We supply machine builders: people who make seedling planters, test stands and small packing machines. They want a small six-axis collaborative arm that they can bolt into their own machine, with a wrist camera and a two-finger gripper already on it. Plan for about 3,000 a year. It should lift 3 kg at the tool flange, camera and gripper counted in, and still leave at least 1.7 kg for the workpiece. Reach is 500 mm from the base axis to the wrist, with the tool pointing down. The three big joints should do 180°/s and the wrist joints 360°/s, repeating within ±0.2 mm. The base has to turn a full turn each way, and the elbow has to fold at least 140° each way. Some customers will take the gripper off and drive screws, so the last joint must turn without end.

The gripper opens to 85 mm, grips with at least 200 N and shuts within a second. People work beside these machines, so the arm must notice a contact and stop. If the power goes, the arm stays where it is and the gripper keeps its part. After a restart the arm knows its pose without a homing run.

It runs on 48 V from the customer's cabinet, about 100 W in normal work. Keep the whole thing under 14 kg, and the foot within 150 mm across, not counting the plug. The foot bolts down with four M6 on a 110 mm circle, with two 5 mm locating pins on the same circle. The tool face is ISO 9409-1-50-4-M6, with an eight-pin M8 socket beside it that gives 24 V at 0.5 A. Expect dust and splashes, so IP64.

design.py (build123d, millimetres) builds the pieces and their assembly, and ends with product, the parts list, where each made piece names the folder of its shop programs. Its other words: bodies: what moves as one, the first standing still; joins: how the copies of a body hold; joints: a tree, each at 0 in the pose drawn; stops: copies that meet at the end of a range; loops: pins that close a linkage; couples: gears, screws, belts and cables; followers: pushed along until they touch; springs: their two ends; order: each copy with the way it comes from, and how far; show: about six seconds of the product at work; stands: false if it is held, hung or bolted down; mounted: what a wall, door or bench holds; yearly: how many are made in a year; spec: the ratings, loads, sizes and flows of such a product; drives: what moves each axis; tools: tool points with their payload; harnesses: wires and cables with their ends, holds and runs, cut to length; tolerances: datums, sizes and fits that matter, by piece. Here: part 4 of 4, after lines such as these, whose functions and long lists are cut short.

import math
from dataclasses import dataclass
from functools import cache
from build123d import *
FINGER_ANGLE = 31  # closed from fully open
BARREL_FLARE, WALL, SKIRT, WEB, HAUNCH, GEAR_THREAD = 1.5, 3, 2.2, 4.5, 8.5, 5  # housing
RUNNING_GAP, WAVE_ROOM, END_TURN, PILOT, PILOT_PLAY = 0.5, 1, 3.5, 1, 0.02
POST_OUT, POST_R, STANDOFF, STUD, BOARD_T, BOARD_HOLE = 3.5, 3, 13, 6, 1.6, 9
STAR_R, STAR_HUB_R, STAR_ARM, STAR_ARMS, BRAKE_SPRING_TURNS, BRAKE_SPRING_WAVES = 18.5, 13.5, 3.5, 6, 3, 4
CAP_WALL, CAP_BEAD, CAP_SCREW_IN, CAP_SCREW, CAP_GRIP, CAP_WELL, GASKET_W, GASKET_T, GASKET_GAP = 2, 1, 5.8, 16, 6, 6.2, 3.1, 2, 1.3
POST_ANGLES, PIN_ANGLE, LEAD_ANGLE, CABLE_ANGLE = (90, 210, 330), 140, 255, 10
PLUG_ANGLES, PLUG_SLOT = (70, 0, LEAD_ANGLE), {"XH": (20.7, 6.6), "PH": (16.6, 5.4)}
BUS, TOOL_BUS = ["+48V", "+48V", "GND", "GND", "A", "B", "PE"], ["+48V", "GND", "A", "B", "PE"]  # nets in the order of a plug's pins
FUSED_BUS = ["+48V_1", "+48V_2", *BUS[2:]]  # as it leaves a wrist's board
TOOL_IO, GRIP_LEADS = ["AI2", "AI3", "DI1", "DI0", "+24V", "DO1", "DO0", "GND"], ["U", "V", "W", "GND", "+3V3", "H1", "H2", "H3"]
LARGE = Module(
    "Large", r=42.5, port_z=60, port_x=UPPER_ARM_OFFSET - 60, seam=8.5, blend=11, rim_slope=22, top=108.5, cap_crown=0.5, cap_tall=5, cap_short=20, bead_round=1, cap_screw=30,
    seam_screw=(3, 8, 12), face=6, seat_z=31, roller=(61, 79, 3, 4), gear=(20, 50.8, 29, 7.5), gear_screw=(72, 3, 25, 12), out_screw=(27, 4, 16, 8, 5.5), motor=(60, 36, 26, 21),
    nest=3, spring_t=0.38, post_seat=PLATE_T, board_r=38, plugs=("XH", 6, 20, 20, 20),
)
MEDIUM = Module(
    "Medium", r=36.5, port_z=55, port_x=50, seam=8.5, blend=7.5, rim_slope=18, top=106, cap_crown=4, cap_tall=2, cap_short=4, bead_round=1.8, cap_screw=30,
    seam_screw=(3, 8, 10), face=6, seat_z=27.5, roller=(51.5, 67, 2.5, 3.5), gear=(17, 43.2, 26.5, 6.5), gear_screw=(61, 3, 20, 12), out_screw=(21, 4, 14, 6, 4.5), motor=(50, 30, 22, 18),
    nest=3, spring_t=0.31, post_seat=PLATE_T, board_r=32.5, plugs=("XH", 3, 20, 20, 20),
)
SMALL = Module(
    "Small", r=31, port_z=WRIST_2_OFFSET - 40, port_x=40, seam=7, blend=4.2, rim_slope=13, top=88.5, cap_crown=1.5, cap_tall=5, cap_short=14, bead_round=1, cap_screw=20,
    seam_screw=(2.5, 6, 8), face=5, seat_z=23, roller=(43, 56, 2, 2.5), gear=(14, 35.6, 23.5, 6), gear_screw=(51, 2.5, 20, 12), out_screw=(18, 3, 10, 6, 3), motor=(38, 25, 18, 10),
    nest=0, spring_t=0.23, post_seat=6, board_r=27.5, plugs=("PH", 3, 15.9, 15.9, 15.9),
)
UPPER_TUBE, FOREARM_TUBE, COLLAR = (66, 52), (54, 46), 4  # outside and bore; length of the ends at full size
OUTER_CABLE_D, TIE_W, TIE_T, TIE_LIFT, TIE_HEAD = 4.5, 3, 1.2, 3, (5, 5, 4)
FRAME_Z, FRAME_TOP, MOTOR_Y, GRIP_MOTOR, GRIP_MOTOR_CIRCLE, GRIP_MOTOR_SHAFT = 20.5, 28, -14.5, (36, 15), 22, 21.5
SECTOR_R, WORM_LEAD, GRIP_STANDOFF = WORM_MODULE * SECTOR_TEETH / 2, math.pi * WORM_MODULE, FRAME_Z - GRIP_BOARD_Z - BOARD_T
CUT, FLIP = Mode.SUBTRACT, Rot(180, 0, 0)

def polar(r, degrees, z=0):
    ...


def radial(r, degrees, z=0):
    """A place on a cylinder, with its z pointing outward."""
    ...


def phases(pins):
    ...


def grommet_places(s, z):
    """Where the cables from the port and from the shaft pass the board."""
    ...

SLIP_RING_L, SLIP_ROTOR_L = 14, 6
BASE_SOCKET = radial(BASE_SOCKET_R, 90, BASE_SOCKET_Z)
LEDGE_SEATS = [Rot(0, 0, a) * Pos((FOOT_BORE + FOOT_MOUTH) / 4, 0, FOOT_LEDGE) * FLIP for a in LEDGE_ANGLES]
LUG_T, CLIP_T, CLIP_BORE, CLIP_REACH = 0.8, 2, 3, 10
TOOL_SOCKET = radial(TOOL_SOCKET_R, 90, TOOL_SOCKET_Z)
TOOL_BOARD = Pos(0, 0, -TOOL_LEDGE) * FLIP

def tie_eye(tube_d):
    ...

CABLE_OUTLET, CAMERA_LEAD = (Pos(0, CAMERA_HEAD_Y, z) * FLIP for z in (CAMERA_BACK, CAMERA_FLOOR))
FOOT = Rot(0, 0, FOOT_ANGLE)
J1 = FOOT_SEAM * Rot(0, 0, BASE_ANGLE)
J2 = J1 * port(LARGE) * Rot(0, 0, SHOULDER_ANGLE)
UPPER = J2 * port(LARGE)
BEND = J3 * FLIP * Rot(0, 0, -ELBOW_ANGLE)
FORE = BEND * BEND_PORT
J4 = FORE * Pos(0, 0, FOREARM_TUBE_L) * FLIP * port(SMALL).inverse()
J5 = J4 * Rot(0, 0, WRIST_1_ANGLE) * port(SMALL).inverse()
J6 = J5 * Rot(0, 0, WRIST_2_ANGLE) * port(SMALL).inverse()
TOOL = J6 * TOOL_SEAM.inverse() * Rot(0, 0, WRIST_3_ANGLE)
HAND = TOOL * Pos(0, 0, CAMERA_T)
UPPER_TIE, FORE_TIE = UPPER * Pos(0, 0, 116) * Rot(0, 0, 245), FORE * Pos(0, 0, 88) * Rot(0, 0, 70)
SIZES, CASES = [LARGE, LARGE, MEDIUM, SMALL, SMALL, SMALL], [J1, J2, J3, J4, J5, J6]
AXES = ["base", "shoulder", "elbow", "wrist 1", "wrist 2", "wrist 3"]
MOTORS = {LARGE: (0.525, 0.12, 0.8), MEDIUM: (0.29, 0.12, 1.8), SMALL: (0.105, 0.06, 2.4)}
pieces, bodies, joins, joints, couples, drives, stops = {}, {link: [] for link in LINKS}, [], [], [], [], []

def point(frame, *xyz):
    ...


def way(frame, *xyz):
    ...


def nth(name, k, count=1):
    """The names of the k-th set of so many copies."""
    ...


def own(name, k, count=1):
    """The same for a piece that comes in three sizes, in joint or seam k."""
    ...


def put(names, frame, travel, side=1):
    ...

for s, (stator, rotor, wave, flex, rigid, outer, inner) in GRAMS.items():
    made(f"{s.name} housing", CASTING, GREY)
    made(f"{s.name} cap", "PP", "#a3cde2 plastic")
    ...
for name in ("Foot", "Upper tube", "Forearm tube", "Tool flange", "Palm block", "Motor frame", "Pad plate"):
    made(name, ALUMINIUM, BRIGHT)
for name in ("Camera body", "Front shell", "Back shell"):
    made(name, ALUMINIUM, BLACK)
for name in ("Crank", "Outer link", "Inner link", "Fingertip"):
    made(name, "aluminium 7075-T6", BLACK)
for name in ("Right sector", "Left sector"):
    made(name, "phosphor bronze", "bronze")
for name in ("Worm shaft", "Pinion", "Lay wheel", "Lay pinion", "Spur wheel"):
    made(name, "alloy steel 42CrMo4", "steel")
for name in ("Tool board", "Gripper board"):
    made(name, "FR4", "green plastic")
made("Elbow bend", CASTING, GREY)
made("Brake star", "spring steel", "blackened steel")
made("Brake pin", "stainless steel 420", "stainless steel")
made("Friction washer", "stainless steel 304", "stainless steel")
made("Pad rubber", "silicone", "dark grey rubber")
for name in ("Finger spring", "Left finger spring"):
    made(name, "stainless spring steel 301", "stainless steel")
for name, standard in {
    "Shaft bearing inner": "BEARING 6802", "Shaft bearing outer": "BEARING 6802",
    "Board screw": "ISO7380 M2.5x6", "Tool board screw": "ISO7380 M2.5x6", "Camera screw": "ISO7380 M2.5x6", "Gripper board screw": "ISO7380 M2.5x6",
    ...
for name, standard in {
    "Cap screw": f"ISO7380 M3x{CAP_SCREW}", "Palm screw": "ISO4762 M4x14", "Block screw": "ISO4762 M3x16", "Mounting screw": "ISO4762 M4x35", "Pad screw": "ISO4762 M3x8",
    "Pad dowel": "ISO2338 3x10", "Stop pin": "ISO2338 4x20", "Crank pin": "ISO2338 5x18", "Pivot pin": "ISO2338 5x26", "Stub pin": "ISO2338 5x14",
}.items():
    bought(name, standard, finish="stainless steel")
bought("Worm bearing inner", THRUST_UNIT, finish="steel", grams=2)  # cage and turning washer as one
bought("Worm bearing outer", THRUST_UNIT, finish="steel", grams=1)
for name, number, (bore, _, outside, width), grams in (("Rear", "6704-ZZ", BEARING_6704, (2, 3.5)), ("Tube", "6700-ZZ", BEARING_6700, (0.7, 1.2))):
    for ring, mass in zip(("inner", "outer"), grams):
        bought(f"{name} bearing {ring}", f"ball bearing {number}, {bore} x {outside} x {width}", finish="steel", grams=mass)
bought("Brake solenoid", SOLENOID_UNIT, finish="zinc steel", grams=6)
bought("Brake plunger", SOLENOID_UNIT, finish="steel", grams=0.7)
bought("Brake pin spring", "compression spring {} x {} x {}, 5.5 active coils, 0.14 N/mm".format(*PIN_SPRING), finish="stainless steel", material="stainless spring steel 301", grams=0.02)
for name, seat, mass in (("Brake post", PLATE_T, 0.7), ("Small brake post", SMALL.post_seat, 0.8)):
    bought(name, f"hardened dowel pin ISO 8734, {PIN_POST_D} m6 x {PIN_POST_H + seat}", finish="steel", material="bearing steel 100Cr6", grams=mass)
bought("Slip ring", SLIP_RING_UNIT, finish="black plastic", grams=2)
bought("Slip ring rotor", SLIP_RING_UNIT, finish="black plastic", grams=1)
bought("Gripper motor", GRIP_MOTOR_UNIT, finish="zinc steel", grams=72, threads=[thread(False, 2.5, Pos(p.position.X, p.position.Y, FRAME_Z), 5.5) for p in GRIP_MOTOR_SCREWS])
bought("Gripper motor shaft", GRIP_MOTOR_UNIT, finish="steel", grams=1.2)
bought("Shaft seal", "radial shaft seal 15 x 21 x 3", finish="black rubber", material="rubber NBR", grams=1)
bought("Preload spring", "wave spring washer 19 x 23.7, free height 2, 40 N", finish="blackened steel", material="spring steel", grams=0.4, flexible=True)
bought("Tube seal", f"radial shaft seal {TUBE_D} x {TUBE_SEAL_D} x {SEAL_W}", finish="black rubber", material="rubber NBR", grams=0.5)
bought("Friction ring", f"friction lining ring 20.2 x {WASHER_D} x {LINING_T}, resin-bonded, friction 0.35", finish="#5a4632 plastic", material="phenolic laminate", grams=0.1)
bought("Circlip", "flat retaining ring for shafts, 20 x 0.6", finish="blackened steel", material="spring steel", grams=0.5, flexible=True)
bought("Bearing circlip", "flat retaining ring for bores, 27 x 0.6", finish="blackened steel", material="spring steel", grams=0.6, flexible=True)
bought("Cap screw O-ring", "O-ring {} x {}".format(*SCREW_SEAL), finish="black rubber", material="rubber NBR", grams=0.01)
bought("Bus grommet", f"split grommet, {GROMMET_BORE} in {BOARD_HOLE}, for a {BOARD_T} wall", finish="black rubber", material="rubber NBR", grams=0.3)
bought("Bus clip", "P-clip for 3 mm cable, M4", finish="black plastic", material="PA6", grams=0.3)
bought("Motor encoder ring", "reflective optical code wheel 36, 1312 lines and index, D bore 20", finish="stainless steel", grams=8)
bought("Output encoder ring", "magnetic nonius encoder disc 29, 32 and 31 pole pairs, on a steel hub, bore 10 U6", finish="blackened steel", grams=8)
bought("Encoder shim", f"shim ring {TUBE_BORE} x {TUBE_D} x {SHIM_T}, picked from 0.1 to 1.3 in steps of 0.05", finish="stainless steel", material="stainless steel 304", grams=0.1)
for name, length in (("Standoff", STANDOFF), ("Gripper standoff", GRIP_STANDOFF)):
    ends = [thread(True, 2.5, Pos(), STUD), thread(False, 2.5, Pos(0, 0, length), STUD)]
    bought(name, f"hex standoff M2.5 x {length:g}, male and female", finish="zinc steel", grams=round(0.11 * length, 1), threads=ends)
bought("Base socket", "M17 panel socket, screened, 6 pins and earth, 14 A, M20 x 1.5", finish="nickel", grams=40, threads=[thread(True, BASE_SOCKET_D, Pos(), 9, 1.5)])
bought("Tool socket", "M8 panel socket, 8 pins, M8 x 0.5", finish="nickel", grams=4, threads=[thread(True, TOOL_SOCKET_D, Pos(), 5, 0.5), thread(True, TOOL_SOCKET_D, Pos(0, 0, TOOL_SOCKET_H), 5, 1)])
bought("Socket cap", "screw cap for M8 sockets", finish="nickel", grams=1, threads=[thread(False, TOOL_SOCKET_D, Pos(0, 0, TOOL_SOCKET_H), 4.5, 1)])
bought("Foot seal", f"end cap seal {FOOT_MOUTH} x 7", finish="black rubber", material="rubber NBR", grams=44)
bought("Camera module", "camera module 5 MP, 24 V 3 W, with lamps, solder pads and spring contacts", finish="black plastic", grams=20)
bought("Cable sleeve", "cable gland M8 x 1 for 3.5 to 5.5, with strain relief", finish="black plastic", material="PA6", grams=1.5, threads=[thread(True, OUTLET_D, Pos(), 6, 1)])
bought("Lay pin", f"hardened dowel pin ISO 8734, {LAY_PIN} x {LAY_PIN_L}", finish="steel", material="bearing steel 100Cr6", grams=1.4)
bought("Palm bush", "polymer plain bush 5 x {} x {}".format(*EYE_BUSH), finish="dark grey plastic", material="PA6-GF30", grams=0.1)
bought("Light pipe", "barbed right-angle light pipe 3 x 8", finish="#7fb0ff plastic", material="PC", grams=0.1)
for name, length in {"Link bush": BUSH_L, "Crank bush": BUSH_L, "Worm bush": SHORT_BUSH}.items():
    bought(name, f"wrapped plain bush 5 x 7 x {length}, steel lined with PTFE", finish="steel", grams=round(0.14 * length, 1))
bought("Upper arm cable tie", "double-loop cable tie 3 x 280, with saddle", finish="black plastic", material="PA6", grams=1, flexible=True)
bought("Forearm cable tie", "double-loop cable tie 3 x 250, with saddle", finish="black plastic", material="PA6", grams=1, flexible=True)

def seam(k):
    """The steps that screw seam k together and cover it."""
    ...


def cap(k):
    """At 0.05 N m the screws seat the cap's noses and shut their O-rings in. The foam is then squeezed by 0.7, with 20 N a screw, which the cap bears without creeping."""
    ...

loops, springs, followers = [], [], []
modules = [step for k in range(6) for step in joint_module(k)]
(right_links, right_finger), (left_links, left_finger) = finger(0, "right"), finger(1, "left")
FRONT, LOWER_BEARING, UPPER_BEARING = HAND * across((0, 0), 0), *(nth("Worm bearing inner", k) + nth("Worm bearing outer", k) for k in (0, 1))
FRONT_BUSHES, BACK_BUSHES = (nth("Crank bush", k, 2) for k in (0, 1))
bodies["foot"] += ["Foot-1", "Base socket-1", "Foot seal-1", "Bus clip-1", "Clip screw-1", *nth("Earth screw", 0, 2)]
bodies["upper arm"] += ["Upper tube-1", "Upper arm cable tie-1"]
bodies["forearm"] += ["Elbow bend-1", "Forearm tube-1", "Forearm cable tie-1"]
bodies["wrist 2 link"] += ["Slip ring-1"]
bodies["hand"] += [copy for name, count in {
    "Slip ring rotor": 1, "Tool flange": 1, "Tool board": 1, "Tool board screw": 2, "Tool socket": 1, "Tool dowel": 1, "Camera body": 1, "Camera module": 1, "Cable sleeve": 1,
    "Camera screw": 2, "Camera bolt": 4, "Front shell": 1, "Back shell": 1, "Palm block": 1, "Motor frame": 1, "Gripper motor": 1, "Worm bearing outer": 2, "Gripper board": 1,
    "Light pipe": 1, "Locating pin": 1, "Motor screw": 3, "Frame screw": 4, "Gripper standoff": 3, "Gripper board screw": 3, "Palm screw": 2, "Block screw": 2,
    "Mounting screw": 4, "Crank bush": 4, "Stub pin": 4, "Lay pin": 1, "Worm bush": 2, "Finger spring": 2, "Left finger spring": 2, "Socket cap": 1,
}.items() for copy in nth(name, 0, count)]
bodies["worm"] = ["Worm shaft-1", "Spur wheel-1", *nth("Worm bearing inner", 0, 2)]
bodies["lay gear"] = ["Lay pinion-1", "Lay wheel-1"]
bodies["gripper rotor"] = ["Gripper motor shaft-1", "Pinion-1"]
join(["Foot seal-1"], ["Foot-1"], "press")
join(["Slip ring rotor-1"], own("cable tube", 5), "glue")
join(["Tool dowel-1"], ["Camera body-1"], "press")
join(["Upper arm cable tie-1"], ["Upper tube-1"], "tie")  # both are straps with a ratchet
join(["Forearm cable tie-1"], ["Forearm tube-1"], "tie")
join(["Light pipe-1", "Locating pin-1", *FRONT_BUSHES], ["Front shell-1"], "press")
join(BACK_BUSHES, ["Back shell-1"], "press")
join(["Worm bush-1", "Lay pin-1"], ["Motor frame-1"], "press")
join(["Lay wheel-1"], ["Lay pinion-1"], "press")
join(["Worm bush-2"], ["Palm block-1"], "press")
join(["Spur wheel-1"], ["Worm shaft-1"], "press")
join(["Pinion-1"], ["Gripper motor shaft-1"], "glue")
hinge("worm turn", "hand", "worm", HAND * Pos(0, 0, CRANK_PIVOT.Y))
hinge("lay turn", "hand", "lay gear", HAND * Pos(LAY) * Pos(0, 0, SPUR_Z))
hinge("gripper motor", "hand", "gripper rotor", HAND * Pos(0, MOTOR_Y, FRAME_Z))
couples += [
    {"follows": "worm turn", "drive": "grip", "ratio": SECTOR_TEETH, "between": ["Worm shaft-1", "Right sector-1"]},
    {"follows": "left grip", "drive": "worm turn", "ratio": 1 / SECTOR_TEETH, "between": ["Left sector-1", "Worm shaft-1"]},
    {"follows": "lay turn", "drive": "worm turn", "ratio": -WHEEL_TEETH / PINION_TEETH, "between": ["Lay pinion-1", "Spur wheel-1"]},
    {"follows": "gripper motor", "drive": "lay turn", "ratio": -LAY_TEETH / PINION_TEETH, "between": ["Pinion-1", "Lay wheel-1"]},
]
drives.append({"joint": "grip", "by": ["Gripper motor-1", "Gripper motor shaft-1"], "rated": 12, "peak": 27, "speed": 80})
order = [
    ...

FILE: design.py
    {"group": "lay gear", "steps": [{"put": ["Lay pinion-1"]}, put(["Lay wheel-1"], HAND, 15, -1)]},
    {"group": "motor frame", "steps": [{"put": ["Motor frame-1"]}, put(["Worm bush-1", "Lay pin-1"], HAND, 15)]},
    {"group": "palm block", "steps": [{"put": ["Palm block-1"]}, put(["Worm bush-2"], HAND, 15, -1)]},
    {"group": "gripper drive", "steps": [
        {"put": ["Gripper motor-1", "Gripper motor shaft-1"]}, put(["Pinion-1"], HAND, 15), put(["@motor frame"], HAND, 20), put(nth("Motor screw", 0, 3), HAND, 20),
        put(["@lay gear"], HAND, 15), put(nth("Gripper standoff", 0, 3), HAND, 30, -1),
    ]},
    {"group": "front shell", "steps": [
        {"put": ["Front shell-1"]}, put(FRONT_BUSHES, FRONT, 15, -1), put(["Light pipe-1"], FRONT, 15), put(["Locating pin-1"], HAND, 15, -1),
    ]},
    {"group": "gripper", "steps": [
        {"put": ["Back shell-1"]}, put(BACK_BUSHES, FRONT, 15), put(["@right crank"], FRONT, 30), put(["@left crank"], FRONT, 30), put(["@front shell"], FRONT, 45), put(nth("Palm screw", 0, 2), FRONT, 30),
        {**put(["@worm"], HAND, 90, -1), "lead": WORM_LEAD, "at": point(HAND)}, put(["@gripper drive"], HAND, 45, -1), put(nth("Frame screw", 0, 4), HAND, 45, -1),
        put(UPPER_BEARING, HAND, 15), put(["@palm block"], HAND, 15), put(nth("Block screw", 0, 2), FRONT, 30, -1),
        put(["Gripper board-1"], HAND, 15, -1), put(nth("Gripper board screw", 0, 3), HAND, 15, -1), *right_finger, *left_finger,
    ]},
    {"put": ["Foot-1"]}, put(["Base socket-1"], FOOT * BASE_SOCKET, 25),
    put(["@base"], J1, 30), *seam(0), put(["Bus clip-1"], FOOT, 25, -1), put(["Clip screw-1", *nth("Earth screw", 0, 2)], FOOT, 30, -1),
    put(["Foot seal-1"], FOOT, 15, -1), put(["@shoulder"], J2, 30), *seam(1),
    put(["Upper tube-1"], UPPER, 30), *seam(6), put(["@elbow"], UPPER, 30), *seam(7),
    put(["Elbow bend-1"], BEND, 30), *seam(2), put(["Forearm tube-1"], FORE, 30), *seam(8),
    put(["@wrist 1"], FORE, 30), *seam(9), put(["@wrist 2"], J4, 30, -1), *seam(3), put(["@wrist 3"], J5, 30, -1), *seam(4),
    put(["Slip ring-1", "Slip ring rotor-1"], J6, 40), put(["@tool flange"], TOOL, 30), *seam(5),
    *[step for k in range(6) for step in cap(k)],
    put(["@camera"], TOOL, 20), put(nth("Camera bolt", 0, 4), TOOL, 30),
    put(["@gripper"], TOOL, 30), *[{"put": nth("Mounting screw", k, 2), "path": [way(HAND, 0, 0, 48), way(HAND, 0, 30 * side, 0)]} for k, side in enumerate((1, -1))],
    {"put": ["Upper arm cable tie-1", "Forearm cable tie-1"], "in_place": "tied"},
]


def lead(copy, place, **more):
    """Wires that a bought unit comes with."""
    return {"on": copy, "by": "lead", "at": point(place), "out": way(place), "row": way(place, 0, 1, 0), **more}


def plug(k, ref, **more):
    return {"board": own("drive board", k)[0], "ref": ref, **more}


def under_cap(k, r, angle):
    return point(CASES[k], polar(r, angle, SIZES[k].top - CAP_WALL - 3.2))


def grommet(k, copy, place):
    return {"by": copy[0], "at": point(CASES[k] * place), "along": way(CASES[k])}


def shaft_way(k):
    """From the board's first socket through the tip of its sleeve, and down the hollow shaft."""
    s = SIZES[k]
    hold = grommet(k, own("bus sleeve", k), Pos(0, 0, s.grip_z))
    return SHAFT_PLUG[k], [TAILS[s][0], under_cap(k, s.plugs[2] / 2, PLUG_ANGLES[0])], hold, [point(CASES[k], 0, 0, z) for z in (s.stator_z, s.out_head_z)]


def port_way(k):
    """From the board's second socket through its grommet, and past the motor to the side port."""
    s = SIZES[k]
    r, hold = s.stator_r + WALL + 4, grommet(k, nth("Bus grommet", k), grommet_places(s, s.board_z + BOARD_T / 2)[0])
    onward = [point(CASES[k], polar(r, CABLE_ANGLE, s.plate_top)), point(CASES[k], r + 3, 0, s.port_z + 2)]
    return PORT_PLUG[k], [TAILS[s][1], under_cap(k, (s.cable_r + s.plugs[3]) / 2, 0)], hold, onward


def net_between(a, b):
    return a if a == b else f"{a}>{b}"


def bus_wires(amps, earth="b.7", start=BUS):
    """Loose fine-stranded wires, finer behind a wrist's fuses; A and B alone are twisted, as a pair."""
    size = "AWG28" if start is FUSED_BUS else "AWG24"
    kinds = {"+48V": (f"{size} red", amps / 2), "GND": (f"{size} black", amps / 2), "A": ("AWG28 white", 0.05), "B": ("AWG28 blue", 0.05), "PE": (f"{size} green-yellow", 0)}
    return [[net_between(start[pin - 1], net), f"a.{pin}", earth if net == "PE" else f"b.{pin}", f"{kinds[net][0]} flex PTFE", kinds[net][1]] for pin, net in enumerate(BUS, 1)]


def bus(name, after, start, length, end, amps, nets=BUS, **cover):
    """Power on two pins each, the RS-485 pair and earth, from one board to the next. It twists between two grommets, which keep the twist off the crimps."""
    (a, a_tail, a_hold, a_way), (b, b_tail, b_hold, b_way) = start, end
    return {
        "name": name, "after": after, "ends": {"a": a, "b": b}, "holds": {"near": a_hold, "far": b_hold},
        "runs": [["a", *a_tail, "near"], {"via": ["near", length, *a_way, *b_way[::-1], "far"], **cover}, ["far", *b_tail, "b"]], "wires": bus_wires(amps, start=nets),
    }


def base_bus():
    """The socket's earth lead and the bus's each have a screw of their own in the foot."""
    (a, tail, hold, down), clip = shaft_way(0), FOOT * LEDGE_SEATS[2] * Pos(-CLIP_REACH, 0, CLIP_T / 2)
    rings = [{"on": screw, "by": "ring M4", "at": point(FOOT * seat), "out": way(FOOT * seat, -1, 0, 0), "row": way(FOOT * seat)} for screw, seat in zip(nth("Earth screw", 0, 2), LEDGE_SEATS)]
    return {
        "name": "Base bus", "after": "Bus clip-1",
        "ends": {"a": a, "b": lead("Base socket-1", FOOT * BASE_SOCKET * FLIP * Pos(0, 0, 9), pitch=1.8), "bus earth": rings[0], "socket earth": rings[1]},
        "holds": {"near": hold, "far": {"by": "Bus clip-1", "at": point(clip), "along": way(clip, 0, 1, 0)}, "fork": {"at": point(FOOT, -8, 22, 17), "along": way(FOOT, 1, 0.3, 0)}},
        "runs": [["a", *tail, "near", 207, *down, point(FOOT, 0, 0, 60), point(FOOT, -22, -6, 26), "far", 24, "fork", 30, "b"], ["fork", 40, "bus earth"], ["fork", 26, "socket earth"]],
        "wires": [*bus_wires(4, "bus earth.1"), ["PE", "b.7", "socket earth.1", "AWG20 green-yellow flex PTFE", 0]],
    }


def leads(name, after, ends, via, nets, kinds, amps, pins=None):
    wires = [[net, f"a.{n + 1}", f"b.{pins[n] if pins else n + 1}", f"{kinds[n]} PTFE", amps[n]] for n, net in enumerate(nets)]
    return {"name": name, "after": after, "ends": dict(zip("ab", ends)), "runs": [["a", *via, "b"]], "wires": wires}


def motor_leads(k):
    s = SIZES[k]
    nets, side, r = phases(s.plugs[1]), CASES[k] * Rot(0, 0, LEAD_ANGLE), max(s.stator_r + WALL + 1, STAR_R + 8)
    start = side * Pos(s.lead_r, 0, s.rear_z - RUNNING_GAP) * Rot(0, 30 * (s is SMALL), 0)
    ends = [lead(own("stator", k)[0], start, pins={str(n + 1): point(start, 1.4 * (n % (len(nets) // 3)), 1.5 * ("UVW".index(net) - 1), 0) for n, net in enumerate(nets)}), plug(k, "J3", after=f"@{AXES[k]} board")]
    via = [MOTOR_LEADS[s], point(side, r, 0, s.plate_top + 3), point(side, r, 0, s.board_z + 7), under_cap(k, (r + s.plugs[4]) / 2, LEAD_ANGLE)]
    kinds, holds = ["AWG24 " + {"U": "brown", "V": "yellow", "W": "grey"}[net] for net in nets], {}
    if s is SMALL:  # a dab of silicone keeps them down until they are past the brake star
        holds, via = {"dab": {"by": "glue", "on": own("housing", k)[0], "at": point(side, s.stator_r + WALL, 0, s.plate_z + 1.2), "along": way(side, 1, 0, 0)}}, [7.5, "dab", *via]
    return leads(f"{AXES[k].capitalize()} motor", own("stator", k)[0], ends, via, nets, kinds, [round(MOTORS[s][0] / MOTORS[s][1] * 3 / len(nets), 2)] * len(nets)) | {"holds": holds}


MOTOR_LEADS, TAILS = {LARGE: 56, MEDIUM: 54, SMALL: 41}, {LARGE: (27, 32), MEDIUM: (30, 36), SMALL: (22, 22)}  # free lengths: the motor's; from J1 and J2 to their grommets
SHAFT_PLUG = [plug(k, "J1", fitted_in_place=True, keyed="white plug and socket") for k in range(6)]
PORT_PLUG = [plug(k, "J2", keyed="black plug and socket") for k in range(6)]
SLIP_RING, TOOL_AMPS = J6 * Pos(0, 0, SMALL.board_z + BOARD_T), [0.4, 0.4, 0.05, 0.05, 0]
TOOL_WIRES = ["AWG26 red", "AWG26 black", "AWG28 white", "AWG28 blue", "AWG26 green-yellow"]
CAMERA_CORES = [("+24V", "red AWG24", 1.3), ("GND", "black AWG24", 1.3), ("A", "yellow", 0.05), ("B", "blue", 0.05), ("D+", "green", 0.02), ("D-", "white", 0.02), ("SCREEN", "grey", 0)]
CAMERA_PADS = {str(n + 1): point(HAND * CAMERA_LEAD, polar(1.5 * (n < 6), 60 * n)) for n in range(7)}  # six round the screen's drain wire
FORE_HOLD, UPPER_HOLD = FORE_TIE * tie_eye(FOREARM_TUBE[0]), UPPER_TIE * tie_eye(UPPER_TUBE[0])
# The fitter bends the wrist's loop further than it stays, as it springs back and sags
WRIST_LOOP = [[-144, 5, 327], [-159, 71, 292], [-255, 78, 298], [-281, 32, 408], [-275, -28, 488], [-212, -79, 494], [-143, -89, 449]]
ELBOW_LOOP, CABLE_END = [[-8, 16, 385], [40, 36, 378], [70, 80, 355], [60, 120, 330], [28, 142, 306]], [-26, 182, 180]

# Electrics
# 48 V, 2.1 A usual and 5 A at most: from the control cabinet by a screened cable to the base socket, then from board to board beside the RS-485 pair and earth.
#   The cabinet, which is left out, holds supply, fuse, brake resistor and the contactors that the stop button opens. Without 48 V all brake pins spring in.
#   Earth: two screws in the foot; each board passes it on, and bonds its housing or the tool flange through a plated screw hole.
#   The wrist boards have a fuse of 1.25 A before each 48 V pin of J1, which guards the AWG28 wires, the 2 A contacts and the slip ring.
#   Twist: 360 degrees on the stretch from a sleeve's tip to the flange's mouth alone is 3400 a metre at base and shoulder (106 of AWG24, which bears 3440),
#   and 4260 in the wrists (84.5 of AWG28, which bears 4400). At the elbow it runs on round the wide bend and down the forearm.
# Each drive board: a bulk capacitor and suppressors on supply and bus; 12 V for the gate drivers, 5 V for the output encoder and 3.3 V for the logic.
#   Leads are clipped to 1.2 and no part underneath is higher, so that all clear the code wheel by 1.1.
#   Motor: three half bridges of 100 V and 9 A, by its leads to J3, of 3 A a pin; peaks of 5.9 A (large, two pins a phase), 3 A and 2.6 A. Its warmth is worked out from its current.
#   Brake solenoid: soldered in, 71 mA through Q7 for a tenth of a second; then Q7 is pulsed at 20 kHz, and 18 mA flow on through its diode.
#   Motor encoder: U1, optical, 1.4 over the code wheel. Output encoder: U2, magnetic and absolute, 18 bits (0.012 mm at 500), shimmed to 0.4 over its disc.
# Tool board: through the slip ring; it gives 24 V 0.6 A, two analogue and two digital inputs and two outputs of 0.3 A, switched by logic-level transistors, to the M8 socket.
# Camera and gripper: 24 V 1.5 A from the cabinet by the outer cable, 4.5 m in all, with a twisted pair for RS-485 and a screened 90 ohm pair for USB.
#   Spring contacts feed the gripper's board, and its J2 the motor and Hall sensors.
#   The motor takes 4.3 A through 1.2 ohm for a tenth of a second to build the grip: 22 W, or 1 A from the supply. Then the worm holds it.
harnesses = [
    base_bus(),
    bus("Shoulder bus", "@shoulder", shaft_way(1), 160, port_way(0), 3.2),
    bus("Upper arm bus", "@elbow", port_way(1), 225, port_way(2), 2.4, cover="braid"),
    bus("Forearm bus", "@wrist 1", shaft_way(2), 331.5, port_way(3), 1.8),
    bus("Wrist 1 bus", "@wrist 2", shaft_way(3), 119, port_way(4), 1.4, FUSED_BUS),
    bus("Wrist 2 bus", "@wrist 3", shaft_way(4), 119, port_way(5), 0.9, FUSED_BUS),
    *[motor_leads(k) for k in range(6)],
    leads(
        "Slip ring leads", "Slip ring-1", [lead("Slip ring-1", SLIP_RING, pitch=1.2), plug(5, "J1", keyed=SHAFT_PLUG[5]["keyed"])],
        [28, under_cap(5, SMALL.plugs[2] / 2, PLUG_ANGLES[0])], [net_between(net, FUSED_BUS[BUS.index(net)]) for net in TOOL_BUS], TOOL_WIRES, TOOL_AMPS, [BUS.index(net) + 1 for net in TOOL_BUS],
    ),
    leads(
        "Tool bus", "Slip ring-1", [lead("Slip ring rotor-1", SLIP_RING * FLIP * Pos(0, 0, SLIP_RING_L + SLIP_ROTOR_L), pitch=1.2), {"board": "Tool board-1", "ref": "J1", "fitted_in_place": True}],
        [100, point(J6, 0, 0, SMALL.out_head_z), *[point(TOOL * TOOL_BOARD, *p) for p in ((7, 0, 9), (15, 7, 9), (10, 15, 12))]], TOOL_BUS, TOOL_WIRES, TOOL_AMPS,
    ),

    leads(
        "Tool socket leads", "Tool socket-1", [lead("Tool socket-1", TOOL * TOOL_SOCKET * FLIP * Pos(0, 0, 5), pitch=0.9), {"board": "Tool board-1", "ref": "J2", "fitted_in_place": True}],
        [18, point(TOOL * TOOL_BOARD, 0, -16, 12)], TOOL_IO, [f"AWG28 {colour}" for colour in ("white", "brown", "green", "yellow", "grey", "pink", "blue", "red")], [0.01] * 4 + [0.6, 0.3, 0.3, 0.6],
    ),
    leads(
        "Gripper motor leads", "@gripper drive", [lead("Gripper motor-1", HAND * Pos(0, MOTOR_Y) * radial(GRIP_MOTOR[0] / 2, 50, 15), pitch=1.1), {"board": "Gripper board-1", "ref": "J2"}],
        [50, point(HAND, 18, 10, 16), point(HAND, 11, 19, 17), point(HAND, 2, 14, 17)], GRIP_LEADS,
        ["AWG24 brown", "AWG24 yellow", "AWG24 grey", *[f"AWG28 {colour}" for colour in ("black", "red", "green", "blue", "white")]], [1.9] * 3 + [0.02] * 5,
    ),
    {  # tied on outside. Its loop allows wrists 1 and 2 their whole travel; while it is fitted, the controller keeps wrist 3 within half a turn each way
        "name": "Gripper cable",
        "ends": {"camera": lead("Camera module-1", HAND * CAMERA_LEAD, by="solder", after="Camera module-1", pins=CAMERA_PADS),
                 "cabinet": {"by": "open", "body": "upper arm", "at": CABLE_END, "out": [0.1, -0.2, 1]}},  # from here it hangs on to the cabinet
        "holds": {"hand": {"by": "Cable sleeve-1", "at": point(HAND * CABLE_OUTLET, 0, 0, 6), "along": way(HAND * CABLE_OUTLET)},
                  "forearm": {"by": "Forearm cable tie-1", "at": point(FORE_HOLD), "along": way(FORE, 0, 0, -1)},
                  "upper arm": {"by": "Upper arm cable tie-1", "at": point(UPPER_HOLD), "along": way(UPPER_TIE, 0, 0.6, -0.8)}},
        "runs": [["camera", 12.5, "hand", 690, *WRIST_LOOP, "forearm", 286, *ELBOW_LOOP, "upper arm", 120, "cabinet"]],
        "cables": [{
            "kind": "7x0.08 screened twisted pair flex robot cable", "d": OUTER_CABLE_D, "from": "camera", "to": "cabinet",
            "cores": [[net, str(pin), str(pin), colour, amps] for pin, (net, colour, amps) in enumerate(CAMERA_CORES, 1)],
        }],
    },
]

tolerances = {"together": [["Crank", "Right sector"], ["Crank", "Left sector"]]}

product = {
    "name": "Six-axis collaborative arm, 3 kg, with wrist camera and two-finger gripper",
    "yearly": 3000,
    "pieces": pieces, "bodies": bodies, "joins": joins, "joints": joints, "stops": stops, "loops": loops, "couples": couples, "followers": followers, "springs": springs, "drives": drives,
    "harnesses": harnesses, "order": order, "tolerances": tolerances,
    "tools": [{"on": "Palm block-1", "at": point(HAND, 0, 0, 143), "payload_kg": 2}],  # 3 kg at the flange, less camera and gripper
    "stands": False, "mounted": ["Foot-1"],
    # The arm's 11 kg include its 6 m cable, which is left out. IP64 is the arm's: the gripper is open at its cranks
    "spec": {"grams": 11000 + 160 + 900, "volts": 48, "watts": 100, "ip": 64, "mates": [["Foot-1", "PCD 110"], ["Tool flange-1", "PCD 50"]]},  # arm, camera, gripper
    "show": [
        {"move": {"shoulder": -32, "elbow": 26, "wrist 1": 27, "grip": -FINGER_ANGLE}, "seconds": 0.9},
        {"move": {"shoulder": -39, "elbow": 7, "wrist 1": 2}, "seconds": 0.5},
        {"move": {"grip": 3}, "seconds": 0.6},
        {"move": {"base": 30, "shoulder": -24, "elbow": 34, "wrist 1": 38, "wrist 2": 25, "wrist 3": 20}, "seconds": 1},
        {"move": {"base": 80, "shoulder": -45, "elbow": 38, "wrist 1": 26, "wrist 2": 0, "wrist 3": 50}, "seconds": 1},
        {"move": {"shoulder": -50, "elbow": 23, "wrist 1": 6}, "seconds": 0.5},
        {"move": {"grip": -20}, "seconds": 0.4},
        {"move": {"shoulder": -45, "elbow": 38, "wrist 1": 26}, "seconds": 0.4},
        {"move": {name: 0 for name in (*AXES, "grip")}, "seconds": 1.1},
    ],
}
